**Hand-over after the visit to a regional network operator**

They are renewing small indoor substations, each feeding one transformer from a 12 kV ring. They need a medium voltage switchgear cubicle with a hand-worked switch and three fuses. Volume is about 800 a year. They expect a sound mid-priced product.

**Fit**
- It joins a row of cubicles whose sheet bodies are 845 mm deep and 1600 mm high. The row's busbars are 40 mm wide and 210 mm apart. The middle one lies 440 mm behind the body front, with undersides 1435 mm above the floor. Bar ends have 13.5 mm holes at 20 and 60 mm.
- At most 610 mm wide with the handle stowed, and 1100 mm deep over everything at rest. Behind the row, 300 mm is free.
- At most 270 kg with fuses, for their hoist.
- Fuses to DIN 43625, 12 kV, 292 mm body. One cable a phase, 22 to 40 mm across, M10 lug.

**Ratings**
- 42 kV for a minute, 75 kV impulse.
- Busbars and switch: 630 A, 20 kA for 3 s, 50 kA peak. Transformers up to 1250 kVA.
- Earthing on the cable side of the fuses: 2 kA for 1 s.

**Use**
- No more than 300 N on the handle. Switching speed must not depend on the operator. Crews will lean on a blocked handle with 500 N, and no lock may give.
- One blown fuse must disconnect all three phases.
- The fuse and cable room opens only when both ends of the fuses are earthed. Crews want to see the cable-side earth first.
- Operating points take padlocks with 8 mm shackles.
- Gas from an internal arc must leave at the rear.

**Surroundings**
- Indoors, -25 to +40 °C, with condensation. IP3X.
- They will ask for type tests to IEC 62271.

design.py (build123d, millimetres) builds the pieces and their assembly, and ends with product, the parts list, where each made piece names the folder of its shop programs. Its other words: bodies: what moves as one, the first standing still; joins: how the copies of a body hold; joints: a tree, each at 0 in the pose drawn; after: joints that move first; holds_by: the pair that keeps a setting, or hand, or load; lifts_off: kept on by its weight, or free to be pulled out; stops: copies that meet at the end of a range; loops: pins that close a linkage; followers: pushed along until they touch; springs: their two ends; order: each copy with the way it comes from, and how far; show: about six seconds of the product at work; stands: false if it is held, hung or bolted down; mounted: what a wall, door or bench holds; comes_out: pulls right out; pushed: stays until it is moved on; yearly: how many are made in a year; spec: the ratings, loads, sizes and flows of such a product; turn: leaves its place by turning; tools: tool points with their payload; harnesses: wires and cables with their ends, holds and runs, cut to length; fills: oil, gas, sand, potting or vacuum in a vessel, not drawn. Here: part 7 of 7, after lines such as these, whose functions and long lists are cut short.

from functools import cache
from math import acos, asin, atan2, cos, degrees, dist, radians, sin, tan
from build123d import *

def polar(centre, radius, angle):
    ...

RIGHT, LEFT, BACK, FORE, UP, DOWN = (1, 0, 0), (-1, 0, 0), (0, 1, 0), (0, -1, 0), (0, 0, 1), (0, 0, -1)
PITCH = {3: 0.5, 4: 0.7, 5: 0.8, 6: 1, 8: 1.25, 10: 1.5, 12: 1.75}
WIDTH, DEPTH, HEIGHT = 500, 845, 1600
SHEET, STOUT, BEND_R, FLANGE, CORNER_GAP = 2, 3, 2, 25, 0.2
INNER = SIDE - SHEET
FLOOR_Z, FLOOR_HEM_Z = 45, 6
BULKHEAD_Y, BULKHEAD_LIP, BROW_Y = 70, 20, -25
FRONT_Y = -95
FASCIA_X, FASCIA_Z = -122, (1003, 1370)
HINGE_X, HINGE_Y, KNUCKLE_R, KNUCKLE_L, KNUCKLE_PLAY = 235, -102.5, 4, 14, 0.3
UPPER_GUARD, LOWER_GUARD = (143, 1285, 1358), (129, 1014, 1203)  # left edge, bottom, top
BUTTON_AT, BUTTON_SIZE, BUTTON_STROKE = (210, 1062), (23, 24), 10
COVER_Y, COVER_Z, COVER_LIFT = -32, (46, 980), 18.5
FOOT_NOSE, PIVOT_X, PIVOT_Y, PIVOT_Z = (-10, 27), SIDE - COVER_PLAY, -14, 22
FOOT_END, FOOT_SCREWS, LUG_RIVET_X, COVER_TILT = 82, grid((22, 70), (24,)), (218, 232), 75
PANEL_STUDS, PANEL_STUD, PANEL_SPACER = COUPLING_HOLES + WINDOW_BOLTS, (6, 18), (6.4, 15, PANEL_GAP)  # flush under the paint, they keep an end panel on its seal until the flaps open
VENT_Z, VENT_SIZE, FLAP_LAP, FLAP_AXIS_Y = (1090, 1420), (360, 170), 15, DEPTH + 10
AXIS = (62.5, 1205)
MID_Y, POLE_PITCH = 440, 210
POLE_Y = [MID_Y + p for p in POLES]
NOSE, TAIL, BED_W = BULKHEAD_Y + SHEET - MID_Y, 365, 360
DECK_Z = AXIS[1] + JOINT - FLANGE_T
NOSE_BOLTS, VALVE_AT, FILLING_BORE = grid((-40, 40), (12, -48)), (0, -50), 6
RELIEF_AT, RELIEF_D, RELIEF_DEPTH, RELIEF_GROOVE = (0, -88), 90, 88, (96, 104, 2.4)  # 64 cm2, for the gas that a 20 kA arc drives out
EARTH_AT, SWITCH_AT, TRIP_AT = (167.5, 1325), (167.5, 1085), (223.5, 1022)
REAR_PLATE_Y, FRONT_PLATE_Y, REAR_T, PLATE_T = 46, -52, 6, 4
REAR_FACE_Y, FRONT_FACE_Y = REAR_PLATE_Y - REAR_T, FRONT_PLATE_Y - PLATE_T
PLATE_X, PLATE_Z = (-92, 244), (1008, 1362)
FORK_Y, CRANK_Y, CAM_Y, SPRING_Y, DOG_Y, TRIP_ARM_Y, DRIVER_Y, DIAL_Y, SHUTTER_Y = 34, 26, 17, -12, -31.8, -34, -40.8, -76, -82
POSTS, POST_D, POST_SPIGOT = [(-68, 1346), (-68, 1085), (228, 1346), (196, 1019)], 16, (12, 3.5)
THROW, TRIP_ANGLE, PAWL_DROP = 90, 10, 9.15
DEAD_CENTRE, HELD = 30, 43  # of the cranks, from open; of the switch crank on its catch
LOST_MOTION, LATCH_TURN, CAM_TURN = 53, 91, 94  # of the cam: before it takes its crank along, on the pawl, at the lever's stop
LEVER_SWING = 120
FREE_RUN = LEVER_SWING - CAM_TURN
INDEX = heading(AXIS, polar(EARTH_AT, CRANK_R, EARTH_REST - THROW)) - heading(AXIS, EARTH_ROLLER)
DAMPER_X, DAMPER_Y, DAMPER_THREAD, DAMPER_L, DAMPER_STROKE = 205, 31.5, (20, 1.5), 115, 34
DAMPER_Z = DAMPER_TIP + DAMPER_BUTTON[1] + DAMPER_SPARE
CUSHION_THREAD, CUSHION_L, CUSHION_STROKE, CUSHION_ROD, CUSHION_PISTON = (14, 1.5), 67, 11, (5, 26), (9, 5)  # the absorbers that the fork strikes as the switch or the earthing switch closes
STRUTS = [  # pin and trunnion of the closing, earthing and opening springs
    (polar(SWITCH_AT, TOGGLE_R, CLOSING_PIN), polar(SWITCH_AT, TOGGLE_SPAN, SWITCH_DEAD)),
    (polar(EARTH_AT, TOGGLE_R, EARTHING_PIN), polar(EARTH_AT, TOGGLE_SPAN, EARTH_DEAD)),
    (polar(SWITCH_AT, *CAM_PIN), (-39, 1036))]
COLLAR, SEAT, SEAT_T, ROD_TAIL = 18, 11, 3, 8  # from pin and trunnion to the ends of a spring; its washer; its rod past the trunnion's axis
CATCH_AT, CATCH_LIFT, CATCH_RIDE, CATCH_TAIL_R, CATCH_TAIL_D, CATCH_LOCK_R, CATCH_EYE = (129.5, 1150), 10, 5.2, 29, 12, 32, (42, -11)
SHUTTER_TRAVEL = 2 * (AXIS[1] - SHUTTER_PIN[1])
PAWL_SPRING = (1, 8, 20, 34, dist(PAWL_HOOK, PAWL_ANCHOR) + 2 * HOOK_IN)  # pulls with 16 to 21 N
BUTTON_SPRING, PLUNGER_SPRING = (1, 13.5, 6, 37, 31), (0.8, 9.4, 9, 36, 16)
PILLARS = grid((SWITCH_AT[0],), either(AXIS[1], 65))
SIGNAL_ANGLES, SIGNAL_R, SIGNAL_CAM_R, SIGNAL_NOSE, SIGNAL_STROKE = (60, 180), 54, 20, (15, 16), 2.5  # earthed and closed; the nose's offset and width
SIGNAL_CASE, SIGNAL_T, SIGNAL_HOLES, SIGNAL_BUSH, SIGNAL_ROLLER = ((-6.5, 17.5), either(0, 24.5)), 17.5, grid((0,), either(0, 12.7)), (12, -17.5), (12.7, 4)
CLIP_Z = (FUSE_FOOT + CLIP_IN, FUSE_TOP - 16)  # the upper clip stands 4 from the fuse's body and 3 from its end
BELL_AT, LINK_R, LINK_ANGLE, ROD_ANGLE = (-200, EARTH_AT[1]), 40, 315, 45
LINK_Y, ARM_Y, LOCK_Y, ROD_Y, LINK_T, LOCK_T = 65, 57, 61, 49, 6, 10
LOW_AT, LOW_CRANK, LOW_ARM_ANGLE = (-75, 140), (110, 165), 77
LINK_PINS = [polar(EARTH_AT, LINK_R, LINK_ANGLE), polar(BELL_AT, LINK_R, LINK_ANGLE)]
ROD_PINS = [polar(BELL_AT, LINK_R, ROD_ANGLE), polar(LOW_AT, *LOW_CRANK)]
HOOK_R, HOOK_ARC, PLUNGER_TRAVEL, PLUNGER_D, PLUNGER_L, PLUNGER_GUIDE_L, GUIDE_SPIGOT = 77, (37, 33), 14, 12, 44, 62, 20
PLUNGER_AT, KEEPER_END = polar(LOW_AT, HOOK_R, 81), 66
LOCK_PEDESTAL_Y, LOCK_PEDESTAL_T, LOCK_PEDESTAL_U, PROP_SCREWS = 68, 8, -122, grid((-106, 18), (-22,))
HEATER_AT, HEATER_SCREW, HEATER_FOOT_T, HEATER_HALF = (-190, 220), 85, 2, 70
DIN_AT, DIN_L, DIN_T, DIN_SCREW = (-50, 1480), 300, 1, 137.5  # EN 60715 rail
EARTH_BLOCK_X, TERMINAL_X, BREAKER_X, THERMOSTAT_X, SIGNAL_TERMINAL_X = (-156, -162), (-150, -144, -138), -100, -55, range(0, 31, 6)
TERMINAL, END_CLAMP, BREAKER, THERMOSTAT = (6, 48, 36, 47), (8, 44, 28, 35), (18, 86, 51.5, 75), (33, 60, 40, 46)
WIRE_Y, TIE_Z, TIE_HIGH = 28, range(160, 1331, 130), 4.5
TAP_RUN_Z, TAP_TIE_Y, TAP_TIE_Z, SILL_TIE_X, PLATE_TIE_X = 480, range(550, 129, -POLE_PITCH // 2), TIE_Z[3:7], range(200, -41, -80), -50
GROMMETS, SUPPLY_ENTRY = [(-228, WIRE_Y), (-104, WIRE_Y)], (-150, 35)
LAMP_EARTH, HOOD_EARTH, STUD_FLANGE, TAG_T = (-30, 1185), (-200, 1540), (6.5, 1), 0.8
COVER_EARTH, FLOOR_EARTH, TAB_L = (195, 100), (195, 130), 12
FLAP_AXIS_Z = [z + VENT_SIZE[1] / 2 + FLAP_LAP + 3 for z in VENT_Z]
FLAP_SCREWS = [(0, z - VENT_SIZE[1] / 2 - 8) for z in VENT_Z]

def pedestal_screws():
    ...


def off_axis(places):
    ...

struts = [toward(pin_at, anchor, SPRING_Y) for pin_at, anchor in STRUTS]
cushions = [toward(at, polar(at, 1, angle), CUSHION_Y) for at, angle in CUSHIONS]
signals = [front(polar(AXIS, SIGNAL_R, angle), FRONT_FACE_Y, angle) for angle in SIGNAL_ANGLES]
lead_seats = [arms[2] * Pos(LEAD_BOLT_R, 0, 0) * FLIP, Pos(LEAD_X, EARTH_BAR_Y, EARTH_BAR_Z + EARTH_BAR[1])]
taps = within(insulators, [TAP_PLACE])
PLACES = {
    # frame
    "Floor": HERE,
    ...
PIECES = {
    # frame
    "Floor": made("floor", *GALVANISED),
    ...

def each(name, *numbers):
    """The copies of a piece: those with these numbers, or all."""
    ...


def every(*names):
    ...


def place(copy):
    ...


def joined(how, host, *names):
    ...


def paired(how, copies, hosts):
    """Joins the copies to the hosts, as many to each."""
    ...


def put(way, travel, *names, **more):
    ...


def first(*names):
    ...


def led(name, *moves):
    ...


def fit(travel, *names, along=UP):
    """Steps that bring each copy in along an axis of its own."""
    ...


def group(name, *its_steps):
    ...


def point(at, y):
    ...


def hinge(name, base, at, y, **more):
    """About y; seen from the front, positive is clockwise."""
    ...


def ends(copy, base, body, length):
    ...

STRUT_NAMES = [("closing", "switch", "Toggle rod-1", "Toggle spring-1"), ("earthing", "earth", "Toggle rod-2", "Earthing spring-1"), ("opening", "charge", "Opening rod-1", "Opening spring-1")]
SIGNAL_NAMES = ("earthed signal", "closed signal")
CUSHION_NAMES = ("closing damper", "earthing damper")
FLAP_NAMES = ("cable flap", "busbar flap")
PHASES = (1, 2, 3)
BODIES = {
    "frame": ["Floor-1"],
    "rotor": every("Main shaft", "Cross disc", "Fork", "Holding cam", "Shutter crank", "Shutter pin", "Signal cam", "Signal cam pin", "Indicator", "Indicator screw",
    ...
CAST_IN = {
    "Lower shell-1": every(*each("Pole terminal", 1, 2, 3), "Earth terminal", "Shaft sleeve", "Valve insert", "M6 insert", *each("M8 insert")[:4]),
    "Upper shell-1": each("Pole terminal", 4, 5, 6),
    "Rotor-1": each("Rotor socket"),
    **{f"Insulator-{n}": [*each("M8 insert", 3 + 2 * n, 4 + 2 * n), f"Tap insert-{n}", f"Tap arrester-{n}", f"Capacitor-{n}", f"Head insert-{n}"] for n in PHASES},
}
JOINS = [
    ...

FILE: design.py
    # MAG fillet and plug welds
    *paired("weld", every("Fork", "Switch crank", "Earth crank", "Driver"), every("Main shaft", "Crank sleeve", "Earth shaft", "Charging shaft")), *joined("weld", "Earthing shaft-1", "Earthing arm"),
    *joined("weld", "Cam hub-1", "Cam", "Cam dog"), *joined("weld", "Driver-1", "Driver pin", "Interlock pin"), *joined("weld", "Main shaft-1", "Holding cam"),
    *paired("weld", every("Toggle pin", "Cam pin", "Plunger guide"), every("Switch crank", "Earth crank", "Cam", "Lock pedestal")),
    *paired("press", every("Roller pin", "Buffer pin"), every("Switch crank", "Earth crank", "Switch crank")),
    *joined("press", "Pawl-1", "Pawl pin", "Anchor pin-2"), *joined("press", "Pawl roller-1", "Pawl bearing"), *joined("press", "Lifter-1", "Lifter pin"), *joined("press", "Trip shaft-1", "Trip pin", "Trip arm pin"),
    *joined("glue", "Trip rod-1", "Trip coupling", "Trip pivot"), *joined("press", "Trip coupling-1", "Coupling pin"), *joined("glue", "Trip rod-1", "Paddle pin"),
    *paired("press", every("Link pin", "Lock crank pin"), every("Link arm", "Bell crank", "Bell crank", "Lock crank")),
    *paired("press", every("Pedestal bush", "Lock bush"), every("Pedestal", "Lock pedestal")),
    *paired("snap", each("Fuse") * 2, each("Fuse clip")),
    *joined("snap", "DIN rail-1", "Terminal block", "Earth block", "Signal terminal", "End clamp", "Breaker", "Thermostat"),
    *joined("glue", "Left wall-1", "Left tie mount"), *joined("glue", "Right wall-1", "Right tie mount"),
    *joined("glue", "Sill-1", "Sill tie mount"), *joined("glue", "Front plate-1", "Plate tie mount", "Signal tie mount"), *joined("glue", "Bulkhead-1", "Rail tie mount"),
]


def casting(host, way):
    """The inserts stand in the mould, and the resin is cast round them."""
    return [first(CAST_IN[host][0]), *(put(way, 10, copy) for copy in CAST_IN[host][1:]), put(way, 250, host)]


def with_nuts(name, sheet, *nuts):
    return group(name, first(sheet), *fit(6, *nuts))


def side_steps(side, *numbers):
    """A side wall with its nuts and the lifting brackets of these numbers."""
    return group(f"{side.lower()} wall", first(f"{side} wall"), *fit(6, f"{side} wall nut"), *(step for n in numbers for step in (
        with_nuts(f"lifting point {n}", f"Lifting bracket-{n}", f"Lifting nut-{n}"), put(DOWN, 20, f"@lifting point {n}"), *fit(12, each("Lifting rivet", 2 * n - 1, 2 * n)))))


def panel_studs(start):
    """The studs of an end panel, and the spacers on them."""
    studs, spacers = (each(name)[start:start + len(PANEL_STUDS)] for name in ("Panel stud", "Panel spacer"))
    return fit(20, studs, spacers, along=DOWN)


def panel_nut(copy):
    """It comes in through the open roof, or under the deck through the front."""
    x, y, z = place(copy).position
    inward = -1 if x > 0 else 1
    if z > DECK_Z:
        return led(copy, (16 * inward, 0, 0), (0, 0, 1500 - z), (60 * inward, 0, 0), (0, 0, 150))
    return led(copy, (40 * inward, 0, 0), (0, 0, 750 - z), (0, -y - 50, 0))


def contact_steps(name, numbers):
    """Each contact takes its arc chute on the bench, and is then screwed to its terminal."""
    return [step for pole, n in zip(PHASES, numbers) for step in (
        group(f"contact {n}", first(f"{name}-{pole}"),
              group(f"chute {n}", first(f"Arc chute-{n}"), *fit(45, each("Arc plate", 3 * n - 2, 3 * n - 1, 3 * n), along=BACK)),
              put(FORE, 30, f"@chute {n}"), *fit(14, f"Chute screw-{n}")),
        put(FORE, 10, f"@contact {n}"), *fit(22, f"Safety washer-{n}", f"Contact screw-{n}"))]


def sprung(bolt, *numbers):
    """Spring, washer, bolt and nut of these pairs of blades."""
    return [*fit(16, each("Contact spring", *numbers), each("Contact washer", *numbers)), *fit(47, bolt), *fit(22, each("Contact nut", *numbers))]


# Screws and plain nuts of switch, mechanism and linkage are set with thread locker; pivots, rollers, shaft seals and contacts are greased.
SWITCH_STEPS = [
    *casting("Lower shell-1", DOWN), put(FORE, 10, "Earth contact"), *fit(22, each("Safety washer", 7, 8, 9), each("Contact screw", 7, 8, 9)),
    *contact_steps("Lower contact", (1, 2, 3)),
    *fit(30, "Sieve", "Sieve screw"),
    group("bladed rotor", *casting("Rotor-1", BACK), put(BACK, 25, "Rotor bush"), *fit(150, "Blade", along=RIGHT), *fit(25, "Blade spacer", along=BACK), *sprung("Contact bolt", 1, 2, 3, 4, 5, 6)),
    put(UP, 200, "@bladed rotor"),
    group("sealed stub", first("Stub shaft"), put(BACK, 80, "Shaft seal-2"), put(BACK, 80, "Shaft seal-1")), put(FORE, 100, "@sealed stub"), *fit(55, "Rotor pin"),
    group("sealed gland", first("Rear gland"), put(FORE, 90, "Gland seal")), put(BACK, 100, "@sealed gland"), *fit(20, "Disc seal", "Bursting disc"),
    group("relief outlet", first("Disc flange"), *fit(10, "Relief duct")), put(BACK, 20, "@relief outlet"), put(BACK, 40, "Gland strap"), *fit(40, "Gland screw", "Filling valve"),
    put(UP, 120, "Flange seal"), *fit(15, "Shell dowel"),
    group("upper casting", *casting("Upper shell-1", UP), *contact_steps("Upper contact", (4, 5, 6))),
    put(UP, 120, "@upper casting"), *fit(5, "Flange washer"), *fit(48, "Flange bolt"), *fit(14, "Flange nut"),
]

MECHANISM_STEPS = [
    first("Rear plate"), *fit(10, each("Plate bush", 1, 2, 3), "Trip bush-1", "Stop post", "Anchor pin-1", "Post"), put(BACK, 10, "Mount spacer"), *fit(20, each("Post washer", 1, 2, 3, 4), each("Post bolt", 1, 2, 3, 4), "Stop stud", "Stop washer", "Stop nut"),
    group("absorber", first("Damper block"), put(UP, 80, "Damper", "Damper rod"), *fit(65, "Damper nut")), put(FORE, 40, "@absorber"), *fit(18, "Block bolt"),
    *(step for n, name in enumerate(CUSHION_NAMES, 1) for step in (
        group(name, first(f"Closing block-{n}"), *fit(90, [f"Closing damper-{n}", f"Closing damper rod-{n}"], f"Closing damper nut-{n}")), put(FORE, 40, f"@{name}"))),
    *fit(18, "Closing block bolt"),
    group("forked shaft", first("Main shaft"), put(BACK, 40, "Fork"), put(FORE, 55, "Holding cam")), put(FORE, 40, "@forked shaft"),
    group("switch crank", first("Crank sleeve"), put(FORE, 12, "Switch crank"), put(FORE, 10, "Toggle pin-1"), put(FORE, 28, "Crank bush"),
          put(BACK, 10, "Roller-1", "Buffer roller"), put(BACK, 20, "Roller pin-1", "Buffer pin")),
    put(FORE, 40, "@switch crank"),
    group("earth crank", first("Earth shaft"), put(BACK, 45, "Earth crank"), put(FORE, 10, "Toggle pin-2"), put(BACK, 10, "Roller-2"), put(BACK, 20, "Roller pin-2")), put(FORE, 120, "@earth crank"),
    group("latch", first("Trip shaft"), group("pawl", first("Pawl"), *fit(10, "Anchor pin-2"), put(FORE, 10, "Pawl roller"), put(FORE, 10, "Pawl bearing"), put(FORE, 20, "Pawl pin")), put(BACK, 50, "@pawl"),
          put(BACK, 40, "Pawl shim"), put(BACK, 40, "Lifter"), put(BACK, 25, "Lifter pin"), *fit(20, "Trip pin-1")),
    put(FORE, 70, "@latch"), *fit(15, "Trip clip", along=LEFT), {"put": ["Pawl spring-1"], "in_place": "opened"},  # the spring is stretched and hooked on
    # Each spring is squeezed on a press and caged by a pin through trunnion and rod. The fitter draws the pins once the front plate is bolted on, and sets them again before it comes off.
    *(group(f"{name} strut", first(rod), *fit(250, coil), *fit(40, f"Seat washer-{n}", along=DOWN), *fit(40, f"Trunnion-{n}", along=LEFT)) for n, (name, _, rod, coil) in enumerate(STRUT_NAMES, 1)),
    group("cam", first("Cam hub"), put(BACK, 10, "Cam"), put(FORE, 10, "Cam pin", "Cam dog"),
          put(FORE, 60, "@opening strut", turn={"at": point(STRUTS[2][0], SPRING_Y), "axis": FORE, "angle": 30})),
    put(FORE, 70, "@cam"), put(FORE, 65, "Trip arm"), *fit(26, "Trip arm pin"),
    put(FORE, 100, "@closing strut"), put(FORE, 100, "@earthing strut"),
    *fit(15, "Eye clip", along=LEFT),
    group("drive shaft", first("Charging shaft"), put(BACK, 100, "Driver"), put(BACK, 10, "Driver pin", "Interlock pin")), put(FORE, 100, "@drive shaft"),
    group("front plate", first("Front plate"), *fit(20, "Driver stud", "Catch stud", "Stud nut", "Catch anchor"),
          group("catch", first("Catch"), *fit(10, "Catch button", "Anchor pin-3")), put(BACK, 25, "@catch"), *fit(15, "Catch clip", along=LEFT), {"put": ["Pawl spring-2"], "in_place": "opened"},
          *fit(10, each("Plate bush", 4, 5, 6), "Trip bush-2", "Shutter pillar", "Button guide", "Guide screw"), put(BACK, 55, "Push rod"), *fit(45, "Button spring", "Button")),
    put(FORE, 50, "@front plate"), *fit(35, each("Post washer", 5, 6, 7, 8), each("Post bolt", 5, 6, 7, 8), "Signal cam"), *fit(40, "Signal cam pin"),
    *(put(FORE, 20, f"Signal switch-{n}", f"Signal plunger-{n}") for n in (1, 2)), *fit(28, "Signal washer", "Signal screw"), *fit(20, "Shutter crank", "Shutter pin", "Shutter"), *fit(12, "Shutter clip", along=LEFT),
    *fit(20, "Indicator", "Indicator screw", "Fuse flag", "Trip pin-2"),
    group("link arm", first("Link arm"), *fit(18, "Link pin-1", along=DOWN)), put(BACK, 10, "@link arm"), *fit(18, "End washer-1", "End bolt-1"), put(BACK, 15, "Cross link"), *fit(14, "Link clip-1", along=LEFT),
]

ORDER = [
    # frame, round the switch on its deck
    with_nuts("floor", "Floor", "Floor nut", "Foot nut", "Heater nut"), first("@floor"),
    side_steps("Right", 1, 2), put(RIGHT, 60, "@right wall"),
    group("core", group("switch", *SWITCH_STEPS), first("@switch"),
          with_nuts("deck", "Deck", "Deck nut"), put(BACK, 800, "@deck"), *fit(28, "Deck washer", "Deck screw"), put(LEFT, 20, "Earth link"), *fit(27, "Earth link washer", "Earth link bolt"),
          with_nuts("bulkhead", "Bulkhead", "Brow nut", "Mount nut", "Rail nut"), put(FORE, 60, "@bulkhead"), put(BACK, 10, "Bell plate"), *fit(24, "Bell rivet", "Nose bolt", "Bell stud", "Bell nut"),
          put(FORE, 20, "Cross disc"), group("mechanism", *MECHANISM_STEPS), put(FORE, 120, "@mechanism"), *fit(140, "Mount washer", "Mount screw"),
          group("bell crank", first("Bell crank"), *fit(18, each("Link pin", 2, 3), along=DOWN)), put(FORE, 25, "@bell crank"), *fit(18, "Bell clip", "Link clip-2", along=LEFT),
          with_nuts("sill", "Sill", "Sill nut"), put(DOWN, 80, "@sill"), with_nuts("shelf", "Shelf", "Shelf nut"), led("@shelf", (0, 0, 20), (0, -150, 0)), *fit(10, "Bulkhead rivet", "Grommet"),
          led("Earthing rod", (0, -11, 0), (0, 0, -420)), put(DOWN, 20, "Fuse carrier"), *fit(32, "Carrier washer", "Carrier bolt")),
    put(LEFT, 60, "@core"),
    side_steps("Left", 3, 4), put(LEFT, 60, "@left wall"), *fit(10, "Frame rivet"),
    # fuse bay
    *(step for n in PHASES for step in (
        group(f"gland plate {n}", first(f"Gland plate-{n}"), *fit(10, f"Cable cone-{n}", f"Clamp bracket-{n}", each("Clamp rivet", 2 * n - 1, 2 * n)),
              put(LEFT, 20, f"Cable saddle-{n}"), *fit(42, each("Saddle bolt", 2 * n - 1, 2 * n), each("Saddle nut", 2 * n - 1, 2 * n))),
        put(UP, 30, f"@gland plate {n}"))),
    *fit(15, "Gland plate screw", "Floor plug", "Bond screw", "Heater"), *fit(50, "Heater screw"),
    group("insulator rail", first("Insulator rail"),
          *(step for n in PHASES for step in (group(f"insulator {n}", *casting(f"Insulator-{n}", LEFT)), put(LEFT, 20, f"@insulator {n}"))),
          *fit(14, "Insulator bolt"), put(LEFT, 20, *each("Fuse shield", 1, 2, 3)), put(LEFT, 80, "Cable terminal"), put(LEFT, 80, *each("Fuse clip", 1, 2, 3)), *fit(22, each("Clip washer")[:6], each("Clip screw")[:6]),
          put(LEFT, 20, "Earth tongue"), *fit(27, "Tongue washer", "Tongue screw"), *fit(22, "Tongue nut", "Lug washer"), *fit(38, "Lug bolt", "Lug nut")),
    put(LEFT, 20, "@insulator rail"),
    group("trip rod", first("Trip rod"), put(FORE, 35, "Trip coupling"), *(put(BACK, 500, f"Paddle-{n}") for n in PHASES), *fit(26, "Coupling pin", "Paddle pin"), put(BACK, 20, "Trip pivot")),
    led("@trip rod", (0, 50, 0), (0, 0, -120), (0, 800, 0)), put(BACK, 15, "Trip bracket"), *fit(10, "Rail rivet"),
    put(LEFT, 20, *each("Fuse clip", 4, 5, 6)), put(DOWN, 50, *each("Fuse shield", 4, 5, 6)), *fit(80, each("Clip washer")[6:], each("Clip screw")[6:]), *fit(22, "Clip nut"),
    group("earthing switch", first("Earthing shaft"), *(put(BACK, 520, f"Earthing arm-{n}") for n in PHASES),
          put(FORE, 10, *each("Earthing finger", 1, 3, 5)), put(BACK, 10, *each("Earthing finger", 2, 4, 6)), *fit(22, "Finger screw", "Finger nut", "Lead bolt-1", "Lead nut-1"),
          *fit(25, "Finger spacer", along=BACK), *sprung("Finger bolt", 7, 8, 9),
          group("front pedestal", first("Lock pedestal"), put(BACK, 10, "Plunger guide"), *fit(12, "Lock bush"),
                put(FORE, 62, "Plunger spring"), put(FORE, 85, "Plunger"), *fit(10, "Plunger clip", along=LEFT)),
          put(FORE, 50, "@front pedestal"), group("rear pedestal", first("Pedestal"), *fit(12, "Pedestal bush")), put(BACK, 20, "@rear pedestal"), *fit(30, "Shaft pin"),
          group("lock crank", first("Lock crank"), *fit(24, "Lock crank pin", along=DOWN)), put(FORE, 18, "@lock crank"),
          group("flag", first("Flag arm"), *fit(8, "Earth flag", "Flag rivet")), put(FORE, 10, "@flag"), *fit(18, "End washer-2", "End bolt-2")),
    put(LEFT, 50, "@earthing switch", aside={"Earthing rod-1": [0, -11, 0]}), *fit(8, "Rod washer"), *fit(14, each("Link clip", 3, 4), along=LEFT),
    *(led(copy, (0, 0, 50), (HEATER_AT[0] - x, 0, 0), (0, 800, 0)) for copy, (x, _) in zip(each("Pedestal bolt"), pedestal_screws())),
    put(DOWN, 50, "Floor prop"), led("Prop bolt", (0, 0, 23), (0, -100, 0)),
    group("earth bars", first("Earth bar"), put(UP, 10, "Earth riser"), *fit(38, each("Riser washer", 2, 4), "Riser bolt-2", "Riser nut-2", "Lead bolt-2", "Lead nut-2"),
          *fit(38, "Main earth washer", "Main earth bolt", "Main earth nut"), put(LEFT, 10, "Riser stay"), *fit(22, "Stay bolt", "Stay nut")),
    led("@earth bars", (0, 0, -7), (0, 100, 0)), put(BACK, 80, "Earth pillar"), *fit(42, "Earth bar bolt"),
    *(led(copy, (side * 38, 0, 0), (0, 0, -100), (0, 100, 0)) for copy, side in (("Riser washer-1", -1), ("Riser bolt-1", -1), ("Riser washer-3", 1), ("Riser nut-1", 1))),
    # low voltage, busbars, fuses
    *fit(12, "DIN rail", "Rail screw", *every("Earth block", "Terminal block", "Signal terminal"), "End clamp", "Breaker", "Thermostat"),
    *fit(12, "Blind grommet", "Tag screw", "Plate tie mount", "Signal tie mount", "Rail tie mount"),
    *fit(42, "Left tie mount"), *fit(60, "Right tie mount", "Sill tie mount"),
    put(LEFT, 30, "Wall duct"), led("Right duct", (-40, 0, 0), (0, 0, -50), (0, -120, 0)), led("Sill duct", (0, 0, -70), (-5, 0, 0), (0, -100, 0)),
    led("Left duct", (0, 0, -40), (0, 150, 0), (0, 0, 100), (15, 0, 0), (0, 750, 0)), *fit(10, "Duct rivet"),
    *fit(42, "Busbar", "Busbar shield", "Busbar washer", "Busbar screw"), put(LEFT, 100, "Fuse"),
    # skin
    group("rear wall", first("Rear wall"), *fit(6, "Rear wall nut", "Flap nut"), put(BACK, 10, "Flap bracket"), *fit(10, "Flap rivet"), put(BACK, 25, "Relief flap"), *fit(9, "Flap pin", along=DOWN), *fit(10, "Flap clip", along=LEFT)),
    put(BACK, 40, "@rear wall"), *fit(14, "Rear rivet", "Flap screw"),
    put(RIGHT, 10, "Right foot", "Wall seal-1"), put(LEFT, 10, "Left foot", "Wall seal-2"), *fit(14, "Foot screw", "Panel washer"),
    group("right end panel", first("Right end panel"), *panel_studs(0)), put(RIGHT, 20, "@right end panel"),
    group("left end panel", first("Left end panel"), *panel_studs(len(PANEL_STUDS)), put(LEFT, 10, "Lever clip"), *fit(25, "Lever clip rivet")), put(LEFT, 20, "@left end panel"),
    *fit(18, "Panel screw"), *map(panel_nut, each("Panel nut")), *fit(14, "Roof", "Roof screw"), *fit(22, "Lifting bolt"),
    group("fascia", first("Fascia"), *fit(10, "Padlock lug", "Fascia nut", "Rating plate", each("Label rivet", 3, 4)),
          put(FORE, 30, "Earth socket plate", "Switch socket plate"), put(FORE, 30, "Earth legend", "Switch legend"), *fit(8, "Socket plate screw"),
          put(FORE, 30, "Earth guard", "Switch guard"), *fit(25, "Guard pin", along=DOWN),
          group("lamp block", first("Lamp housing"), put(BACK, 30, "Lamp lens"), put(BACK, 15, "Lamp board"), *fit(15, "Board screw")), put(FORE, 30, "@lamp block")),
    put(FORE, 110, "@fascia"), put(FORE, 110, "Blank panel"), *fit(12, "Top screw", "Lip screw"),
    group("hood", first("Hood"), *fit(12, "Hood stud", "Hood stud nut", "Label strip", each("Label rivet", 1, 2))), led("@hood", (0, 0, 6), (0, -100, 0)), *fit(14, "Hood screw"),
    group("lever", first("Lever"), put(DOWN, 115, "Lever grip"), *fit(25, "Lever pin")), put(LEFT, 30, "@lever"),
    group("cover", first("Cable cover"), put(BACK, 35, "Cover stud", "Pane stud", "Keeper", "Cover tab"), put(UP, 15, "Ledge"), *fit(10, "Ledge rivet", "Window"), *fit(15, "Inner pane", "Pane washer", "Pane nut"),
          put(BACK, 15, "Flag screen"), *fit(10, "Screen rivet"),
          put(DOWN, 15, "Cover lug"), *fit(15, "Cover lug rivet")),
    led("@cover", (0, 0, COVER_LIFT), (0, -120, 0)), *fit(15, "Pivot screw", "Pivot nut"),  # it has its pivots before it is set, tilted, into the feet
]


def end(copy, by, at, out, **more):
    return {"on": copy, "by": by, "at": list(at), "out": list(out), **more}


def rail_end(copy, x, device, way, **more):
    """A ferrule in the upper or lower clamp of a device on the rail."""
    return end(copy, "ferrule", (x, BULKHEAD_Y - 22, DIN_AT[1] + way[2] * device[1] / 2), way, **more)


def ties(radius, *names):
    return {f"t{n}": {"tie": copy, "at": list((place(copy) * Pos(0, 0, TIE_HIGH + radius)).position), "along": list(place(copy).x_axis.direction)}
            for n, copy in enumerate(every(*names), 1)}


def tie_row(start, row):
    """A run along evenly spaced ties from the one with this number, with 1 mm of slack in each span."""
    return [item for n in range(start, start + len(row)) for item in (abs(row.step) + 1, f"t{n}")][1:]


def jumper(name, net, start, finish, length):
    return {"name": name, "after": "Sill tie mount-1", "ends": {"a": start, "b": finish}, "runs": [["a", length, "b"]], "wires": [[net, "a.1", "b.1", "1.5 mm2 brown", 0.25]]}


# Supplies and loads
# 12 kV, 630 A busbars: switch, 100 A fuses, cable terminals, all in bars. 20 kA is the rating of busbars, switch, main earthing switch and earth bar.
# The lower earthing switch only discharges the transformer's side of the fuses: it is rated 2 kA for 1 s, 5 kA peak, and reaches the earth bar by the earth lead (3.6 kA for 1 s).
# 230 V, 2 A from the station, through the blind grommet to terminals 3 (L), 1 (N) and the earth block: breaker, thermostat, terminal 2, heater cable, 50 W heater.
# Three capacitive taps, 55 microamps each, limited to 90 V in their insulators: lamp leads, lamp board, earth on the front plate.
# Two changeover contacts, earthed and closed, for the station's 230 V, 2 A signal circuits: signal leads, signal terminals 1 to 3 and 4 to 6.
# The painted hood covers the 230 V terminals: the hood bond ties it to the second earth block.
# The painted cable cover is tied to the floor by the cover bond, which is unplugged to carry the cover away.
HARNESSES = [
    jumper("Breaker feed", "L", rail_end("Terminal block-3", TERMINAL_X[2], TERMINAL, DOWN), rail_end("Breaker-1", BREAKER_X, BREAKER, DOWN), 70),
    jumper("Thermostat feed", "L fused", rail_end("Breaker-1", BREAKER_X, BREAKER, UP), rail_end("Thermostat-1", THERMOSTAT_X - 6, THERMOSTAT, UP), 65),
    jumper("Heater feed", "L heater", rail_end("Thermostat-1", THERMOSTAT_X + 6, THERMOSTAT, UP), rail_end("Terminal block-2", TERMINAL_X[1], TERMINAL, UP), 140),
    {"name": "Heater cable", "after": "Sill tie mount-1",
     "ends": {"heater": end("Heater-1", "lead", (HEATER_AT[0] - 15, HEATER_AT[1] - HEATER_HALF, FLOOR_Z + 10), FORE),
              "rail": rail_end("Terminal block-1", TERMINAL_X[0], TERMINAL, DOWN, row=RIGHT, pitch=TERMINAL[0])},
     "holds": ties(3, "Left tie mount", "Rail tie mount-1"),
     "runs": [["heater", 160, [-INNER + 12, 60, FLOOR_Z + 20], "t1", 55.5, *tie_row(2, TIE_Z[:7]), 135, [*GROMMETS[0], FASCIA_Z[0]],
               *tie_row(9, TIE_Z[7:]), 110, [*GROMMETS[0], FASCIA_Z[1]], "t12", 72, "rail"]],
     "cables": [{"kind": "3x0.75 silicone cable", "d": 5.7, "from": "rail", "to": "heater",
                 "cores": [["PE", "1", "1", "green-yellow"], ["N", "2", "2", "blue", 0.25], ["L heater", "3", "3", "brown", 0.25]]}]},
    {"name": "Lamp leads", "after": "Sill tie mount-1",
     "ends": {**{f"tap{n}": end(f"Tag screw-{n}", "ring M4", at.position, FORE, row=DOWN) for n, at in enumerate(taps, 1)},
              "earth": end("Tag screw-4", "ring M4", point(LAMP_EARTH, FRONT_FACE_Y), LEFT, row=FORE),
              "lamps": {"board": "Lamp board-1", "ref": "J1", "fitted_in_place": True}},
     "holds": ties(2, "Right tie mount", "Sill tie mount", "Plate tie mount"),
     "runs": [["tap3", 115, *tie_row(1, TAP_TIE_Y), 69, "t6", 86, *tie_row(7, TAP_TIE_Z), 78, *tie_row(11, SILL_TIE_X),
               295, [*GROMMETS[1], FASCIA_Z[0]], [GROMMETS[1][0], -50, 1120], "t15", 140, "lamps"],
              ["tap2", 115, "t3"], ["tap1", 115, "t5"], ["earth", 60, "t15"]],
     "wires": [*([f"L{n}", f"tap{n}.1", f"lamps.{n}", f"AWG22 600 V {colour}"] for n, colour in zip(PHASES, ("brown", "black", "grey"))),
               ["PE", "earth.1", "lamps.4", "AWG22 600 V green-yellow"]]},
    {"name": "Signal leads", "after": "Sill tie mount-1",
     "ends": {**{f"switch{n}": end(f"Signal switch-{n}", "lead", (at * Pos(SIGNAL_CASE[0][1], 0, SIGNAL_T / 2)).position, at.x_axis.direction) for n, at in enumerate(signals, 1)},
              **{f"rail{n}": rail_end(f"Signal terminal-{3 * n - 1}", x, TERMINAL, DOWN, row=RIGHT, pitch=TERMINAL[0]) for n, x in enumerate(SIGNAL_TERMINAL_X[1::3], 1)}},
     "holds": {**ties(3, "Signal tie mount", "Rail tie mount-2"), "post": {"tie": "Post-1", "at": point(polar(POSTS[0], POST_D / 2 + 3, 200), SPRING_Y), "along": BACK}},
     "runs": [["switch1", 75, "t1", 117, "t2", 95, [PLATE_X[0] - 12, FRONT_PLATE_Y, 1325], "post", 145, [*GROMMETS[1], FASCIA_Z[1]], "t3", 85, "rail1"],
              ["switch2", 135, "t2"], ["t3", 105, "rail2"]],
     "wires": [[f"{name} {pole}", f"switch{n}.{k}", f"rail{n}.{k}", f"0.75 mm2 flex {colour}", 2]
               for n, name in enumerate(SIGNAL_NAMES, 1) for k, (pole, colour) in enumerate((("common", "black"), ("NO", "white"), ("NC", "red")), 1)]},
    {"name": "Hood bond", "after": "Sill tie mount-1",
     "ends": {"rail": rail_end("Earth block-2", EARTH_BLOCK_X[1], TERMINAL, UP),
              "hood": end("Hood stud-1", "ring M5", point(HOOD_EARTH, FRONT_Y + SHEET + STUD_FLANGE[1]), RIGHT, row=BACK)},
     "runs": [["rail", 280, "hood"]],
     "wires": [["PE", "rail.1", "hood.1", "2.5 mm2 flex green-yellow"]]},
    {"name": "Cover bond", "after": "Sill tie mount-1",
     "ends": {"floor": end("Bond screw-1", "ring M6", (*FLOOR_EARTH, FLOOR_Z), FORE, row=UP),
              "cover": end("Cover tab-1", "spade 6.3", point(COVER_EARTH, COVER_Y + SHEET + TAB_L), BACK)},
     "runs": [["floor", 290, "cover"]],
     "wires": [["PE", "floor.1", "cover.1", "2.5 mm2 flex green-yellow"]]},
    {"name": "Earth lead", "after": "Earth bar bolt-1",
     "ends": {"arm": end("Lead bolt-1", "ring M6", lead_seats[0].position, RIGHT, row=BACK), "bar": end("Lead bolt-2", "ring M6", lead_seats[1].position, FORE, row=UP)},
     "runs": [["arm", 220, "bar"]],
     "wires": [["PE", "arm.1", "bar.1", "25 mm2 flex green-yellow"]]},
]

product = {
    "name": "12 kV SF6 switch-fuse ring main cubicle",
    "yearly": 800,
    "pieces": PIECES,
    "bodies": BODIES,
    "joins": JOINS,
    "joints": [
        hinge("earth", "frame", EARTH_AT, CRANK_Y, range=[0, THROW]),
        hinge("switch", "frame", SWITCH_AT, CRANK_Y, range=[0, THROW], after={"earth": THROW, "charge": 0}),
        hinge("charge", "switch", SWITCH_AT, CAM_Y, range=[0, LOST_MOTION], after={"switch": 0}),  # with "switch" it comes to 94 at most, where the driver meets its stud
        hinge("drive", "frame", SWITCH_AT, DRIVER_Y, range=[0, LEVER_SWING], after={"earth": THROW, "charge": LOST_MOTION, "switch": CAM_TURN - LOST_MOTION}),  # it pushes cam and crank there
        hinge("catch", "frame", CATCH_AT, DRIVER_Y - 4, range=[-CATCH_LIFT, 0]),
        hinge("rotor", "frame", AXIS, FORK_Y, range=[-2 * INDEX, 0]),
        *(hinge(f"{name} trunnion", "frame", anchor, SPRING_Y) for (name, *_), (_, anchor) in zip(STRUT_NAMES, STRUTS)),
        *({"name": f"{name} strut", "type": "slide", "on": f"{name} trunnion", "moves": f"{name} strut", "at": point(anchor, SPRING_Y), "axis": list(at.z_axis.direction)}
          for (name, *_), (_, anchor), at in zip(STRUT_NAMES, STRUTS, struts)),
        {"name": "damper", "type": "slide", "on": "frame", "moves": "damper", "at": [DAMPER_X, DAMPER_Y, DAMPER_Z], "axis": DOWN, "range": [0, DAMPER_STROKE]},
        *({"name": name, "type": "slide", "on": "frame", "moves": name, "at": list(at.position), "axis": list(at.z_axis.direction), "range": [-pressed, CUSHION_STROKE - pressed]}
          for name, at, pressed in zip(CUSHION_NAMES, cushions, (0, CUSHION_STROKE))),
        {"name": "shutter", "type": "slide", "on": "frame", "moves": "shutter", "at": point(PILLARS[0], SHUTTER_Y), "axis": UP, "range": [0, SHUTTER_TRAVEL]},
        *({"name": name, "type": "slide", "on": "frame", "moves": name, "at": list(at.position), "axis": list(at.z_axis.direction), "range": [-pressed, SIGNAL_STROKE - pressed]}
          for name, at, pressed in zip(SIGNAL_NAMES, PLACES["Signal plunger"], (SIGNAL_STROKE, 0))),
        {"name": "button", "type": "slide", "on": "frame", "moves": "button", "at": point(BUTTON_AT, FRONT_PLATE_Y), "axis": BACK, "range": [0, BUTTON_STROKE]},
        hinge("trip", "frame", TRIP_AT, 0, range=[0, TRIP_ANGLE]),
        hinge("pawl", "trip", TRIP_AT, CRANK_Y - 4, range=[-PAWL_DROP, 0]),

        hinge("cross link", "earth", LINK_PINS[0], LINK_Y - 3),
        hinge("bell crank", "frame", BELL_AT, ARM_Y - 3),
        hinge("earthing rod", "bell crank", ROD_PINS[0], ROD_Y - 3),
        hinge("lower earth", "frame", LOW_AT, LOCK_PEDESTAL_Y),
        {"name": "cover", "type": "turn-slide", "on": "frame", "moves": "cover", "at": [PIVOT_X, PIVOT_Y, PIVOT_Z], "axis": UP, "about": RIGHT,
         "range": {"slide": [0, COVER_LIFT], "turn": [0, COVER_TILT]}, "after": {"cover.slide": COVER_LIFT}, "holds_by": "hand", "lifts_off": True},  # free only when earthed; the hand ends its tilt
        {"name": "plunger", "type": "slide", "on": "frame", "moves": "plunger", "at": point(PLUNGER_AT, LOCK_PEDESTAL_Y), "axis": FORE, "range": [0, PLUNGER_TRAVEL]},
        *({"name": name, "type": "hinge", "on": "frame", "moves": name, "at": [HINGE_X, HINGE_Y, (z0 + z1) / 2], "axis": UP, "range": [0, 180], "holds_by": "hand"}
          for name, (_, z0, z1) in (("earth guard", UPPER_GUARD), ("switch guard", LOWER_GUARD))),
        *({"name": name, "type": "hinge", "on": "frame", "moves": name, "at": [0, FLAP_AXIS_Y, z], "axis": RIGHT, "range": [0, 60], "holds_by": "load", "after": {f"{name} screw": 12 * 360}}
          for name, z in zip(FLAP_NAMES, FLAP_AXIS_Z)),
        *({"name": f"{name} screw", "type": "screw", "on": "frame", "moves": f"{name} screw", "at": point(at, DEPTH), "axis": BACK, "pitch": PITCH[4], "range": [0, 12 * 360], "comes_out": True}
          for name, at in zip(FLAP_NAMES, FLAP_SCREWS)),  # an arc's pressure tears these screws
    ],
    "stops": [
        *({"joint": name, "at": at, "between": [crank_copy, stud]} for name, crank_copy, stud in (("switch", "Switch crank-1", "Stop stud-1"), ("earth", "Earth crank-1", "Stop post-1")) for at in (0, THROW)),
        *({"joint": "charge", "at": at, "between": ["Cam-1", "Toggle pin-1"]} for at in (0, LOST_MOTION)),
        {"joint": "damper", "at": DAMPER_STROKE, "between": ["Damper rod-1", "Damper-1"]},
        {"joint": "closing damper", "at": 0, "between": ["Closing damper rod-1", "Closing damper-1"]},
        {"joint": "earthing damper", "at": -CUSHION_STROKE, "between": ["Closing damper rod-2", "Closing damper-2"]},
        *({"joint": "drive", "at": at, "between": ["Driver-1", "Driver stud-1"]} for at in (0, LEVER_SWING)),
        {"joint": "button", "at": 0, "between": ["Push rod-1", "Front plate-1"]},
        {"joint": "button", "at": BUTTON_STROKE, "between": ["Button-1", "Button guide-1"]},
        {"joint": "pawl", "at": -PAWL_DROP, "between": ["Pawl-1", "Lifter pin-1"]},
        {"joint": "cover.slide", "at": 0, "between": ["Pivot screw-1", "Right foot-1"]},
        {"joint": "cover.slide", "at": COVER_LIFT, "between": ["Ledge rivet-1", "Fascia-1"]},
        {"joint": "earth guard", "at": 0, "between": ["Earth guard-1", "Earth socket plate-1"]},
        {"joint": "switch guard", "at": 0, "between": ["Switch guard-1", "Switch socket plate-1"]},
        {"joint": "cable flap", "at": 0, "between": ["Relief flap-1", "Rear wall-1"]},
        {"joint": "busbar flap", "at": 0, "between": ["Relief flap-2", "Rear wall-1"]},
    ],
    "loops": [
        *({"between": [f"{name} strut", driver], "at": point(pin_at, SPRING_Y), "axis": BACK} for (name, driver, *_), (pin_at, _) in zip(STRUT_NAMES, STRUTS)),
        {"between": ["cross link", "bell crank"], "at": point(LINK_PINS[1], LINK_Y - 3), "axis": BACK},
        {"between": ["earthing rod", "lower earth"], "at": point(ROD_PINS[1], ROD_Y - 3), "axis": BACK},
    ],
    "followers": [
        {"joint": "rotor", "between": ["Fork-1", "Roller-2", "Roller-1"], "pushed": True},
        {"joint": "damper", "between": ["Damper rod-1", "Buffer roller-1"], "toward": 1},
        *({"joint": name, "between": [copy, "Fork-1"], "toward": -1} for name, copy in zip(CUSHION_NAMES, each("Closing damper rod"))),
        {"joint": "catch", "between": ["Catch button-1", "Driver-1"], "toward": -1},
        {"joint": "shutter", "between": ["Shutter-1", "Shutter pin-1"], "toward": -1},
        *({"joint": name, "between": [copy, "Signal cam-1"], "toward": -1} for name, copy in zip(SIGNAL_NAMES, each("Signal plunger"))),
        {"joint": "trip", "between": ["Trip arm-1", "Push rod-1"], "toward": -1},
        {"joint": "pawl", "between": ["Pawl roller-1", "Cam-1"], "toward": -1},
        {"joint": "plunger", "between": ["Plunger-1", "Keeper-1"], "toward": 1},
    ],
    "springs": [
        *(ends(coil, f"{name} strut", f"{name} trunnion", dist(*strut) - COLLAR - SEAT) for (name, _, _, coil), strut in zip(STRUT_NAMES, STRUTS)),
        ends("Button spring-1", "frame", "button", BUTTON_SPRING[-1]),
        ends("Plunger spring-1", "plunger", "frame", PLUNGER_SPRING[-1]),
        *(ends(copy, "frame", name, PAWL_SPRING[-1]) for copy, name in zip(each("Pawl spring"), ("pawl", "catch"))),
    ],
    "harnesses": HARNESSES,
    "fills": [{"in": "Lower shell-1", "of": "SF6 gas", "litres": 34}],
    "order": ORDER,
    "show": [
        {"move": {"earth guard": 100, "switch guard": 100}, "seconds": 0.8},
        {"move": {"earth": THROW}, "seconds": 1},
        {"move": {"drive": FREE_RUN}, "seconds": 0.2},
        {"move": {"drive": FREE_RUN + LOST_MOTION, "switch": 0, "charge": LOST_MOTION}, "seconds": 0.4},
        {"move": {"drive": LEVER_SWING, "switch": CAM_TURN - LOST_MOTION, "charge": LOST_MOTION}, "seconds": 0.4},
        {"move": {"drive": FREE_RUN + LATCH_TURN, "switch": HELD, "charge": LATCH_TURN - HELD}, "seconds": 0.1},
        {"move": {"drive": 0}, "seconds": 0.5},
        {"move": {"switch": THROW, "charge": LATCH_TURN - THROW}, "seconds": 0.3},
        {"move": {"button": BUTTON_STROKE}, "seconds": 0.5},
        {"move": {"switch": 0, "charge": 0}, "seconds": 0.3},
        {"move": {"button": 0}, "seconds": 0.2},
        {"move": {"earth": 0}, "seconds": 0.8},
        {"move": {"cover.slide": COVER_LIFT}, "seconds": 0.4},
        {"move": {"cover.turn": 70}, "seconds": 1.4},
    ],
    "stands": False,
    "mounted": ["Right wall-1", "Left wall-1"],  # four M10 anchors through the soles
    # 630 A is the rating of busbars and switch; the fuses limit the feeder to 100 A.
    "spec": {"size": [550, 980, HEIGHT], "grams": 215000, "volts": 12000, "amps": 630, "hz": 50, "ka": 20, "lower_earthing_ka": 2, "bil_kv": 75, "watts_lost": 330, "cooling": "AN", "ip": "IP30", "hot": {"Heater-1": 105},
             "mates": [["Fuse-1", "HV fuse 292"], ["Fuse clip-1", "HV clips 292", [AXIS[0], POLE_Y[0], sum(CLIP_Z) / 2], UP], ["Busbar-1", "bar end 40"], ["Earth bar-1", "bar end 30"],
                       ["Lug bolt-1", "stud M10"], ["Main earth bolt-1", "stud M12"], ["DIN rail-1", "DIN rail"], ["Breaker-1", "DIN foot"]],
             "flows": [{"of": "SF6 gas", "bar": 0.4, "in": point(*off_axis([VALVE_AT]), MID_Y + NOSE + 18), "out": point(*off_axis([RELIEF_AT]), MID_Y + TAIL), "bore": FILLING_BORE}],  # valve to bursting disc
             "loads": [{"in": "Lower shell-1", "bar": 0.4}, {"joint": "earth", "newton_metres": 110}],  # 250 N on the lever's grip
             "swap": {"pull": LEFT, "grip": "Fuse-1", "release": "cover", "live": False, "tools": False}},
}
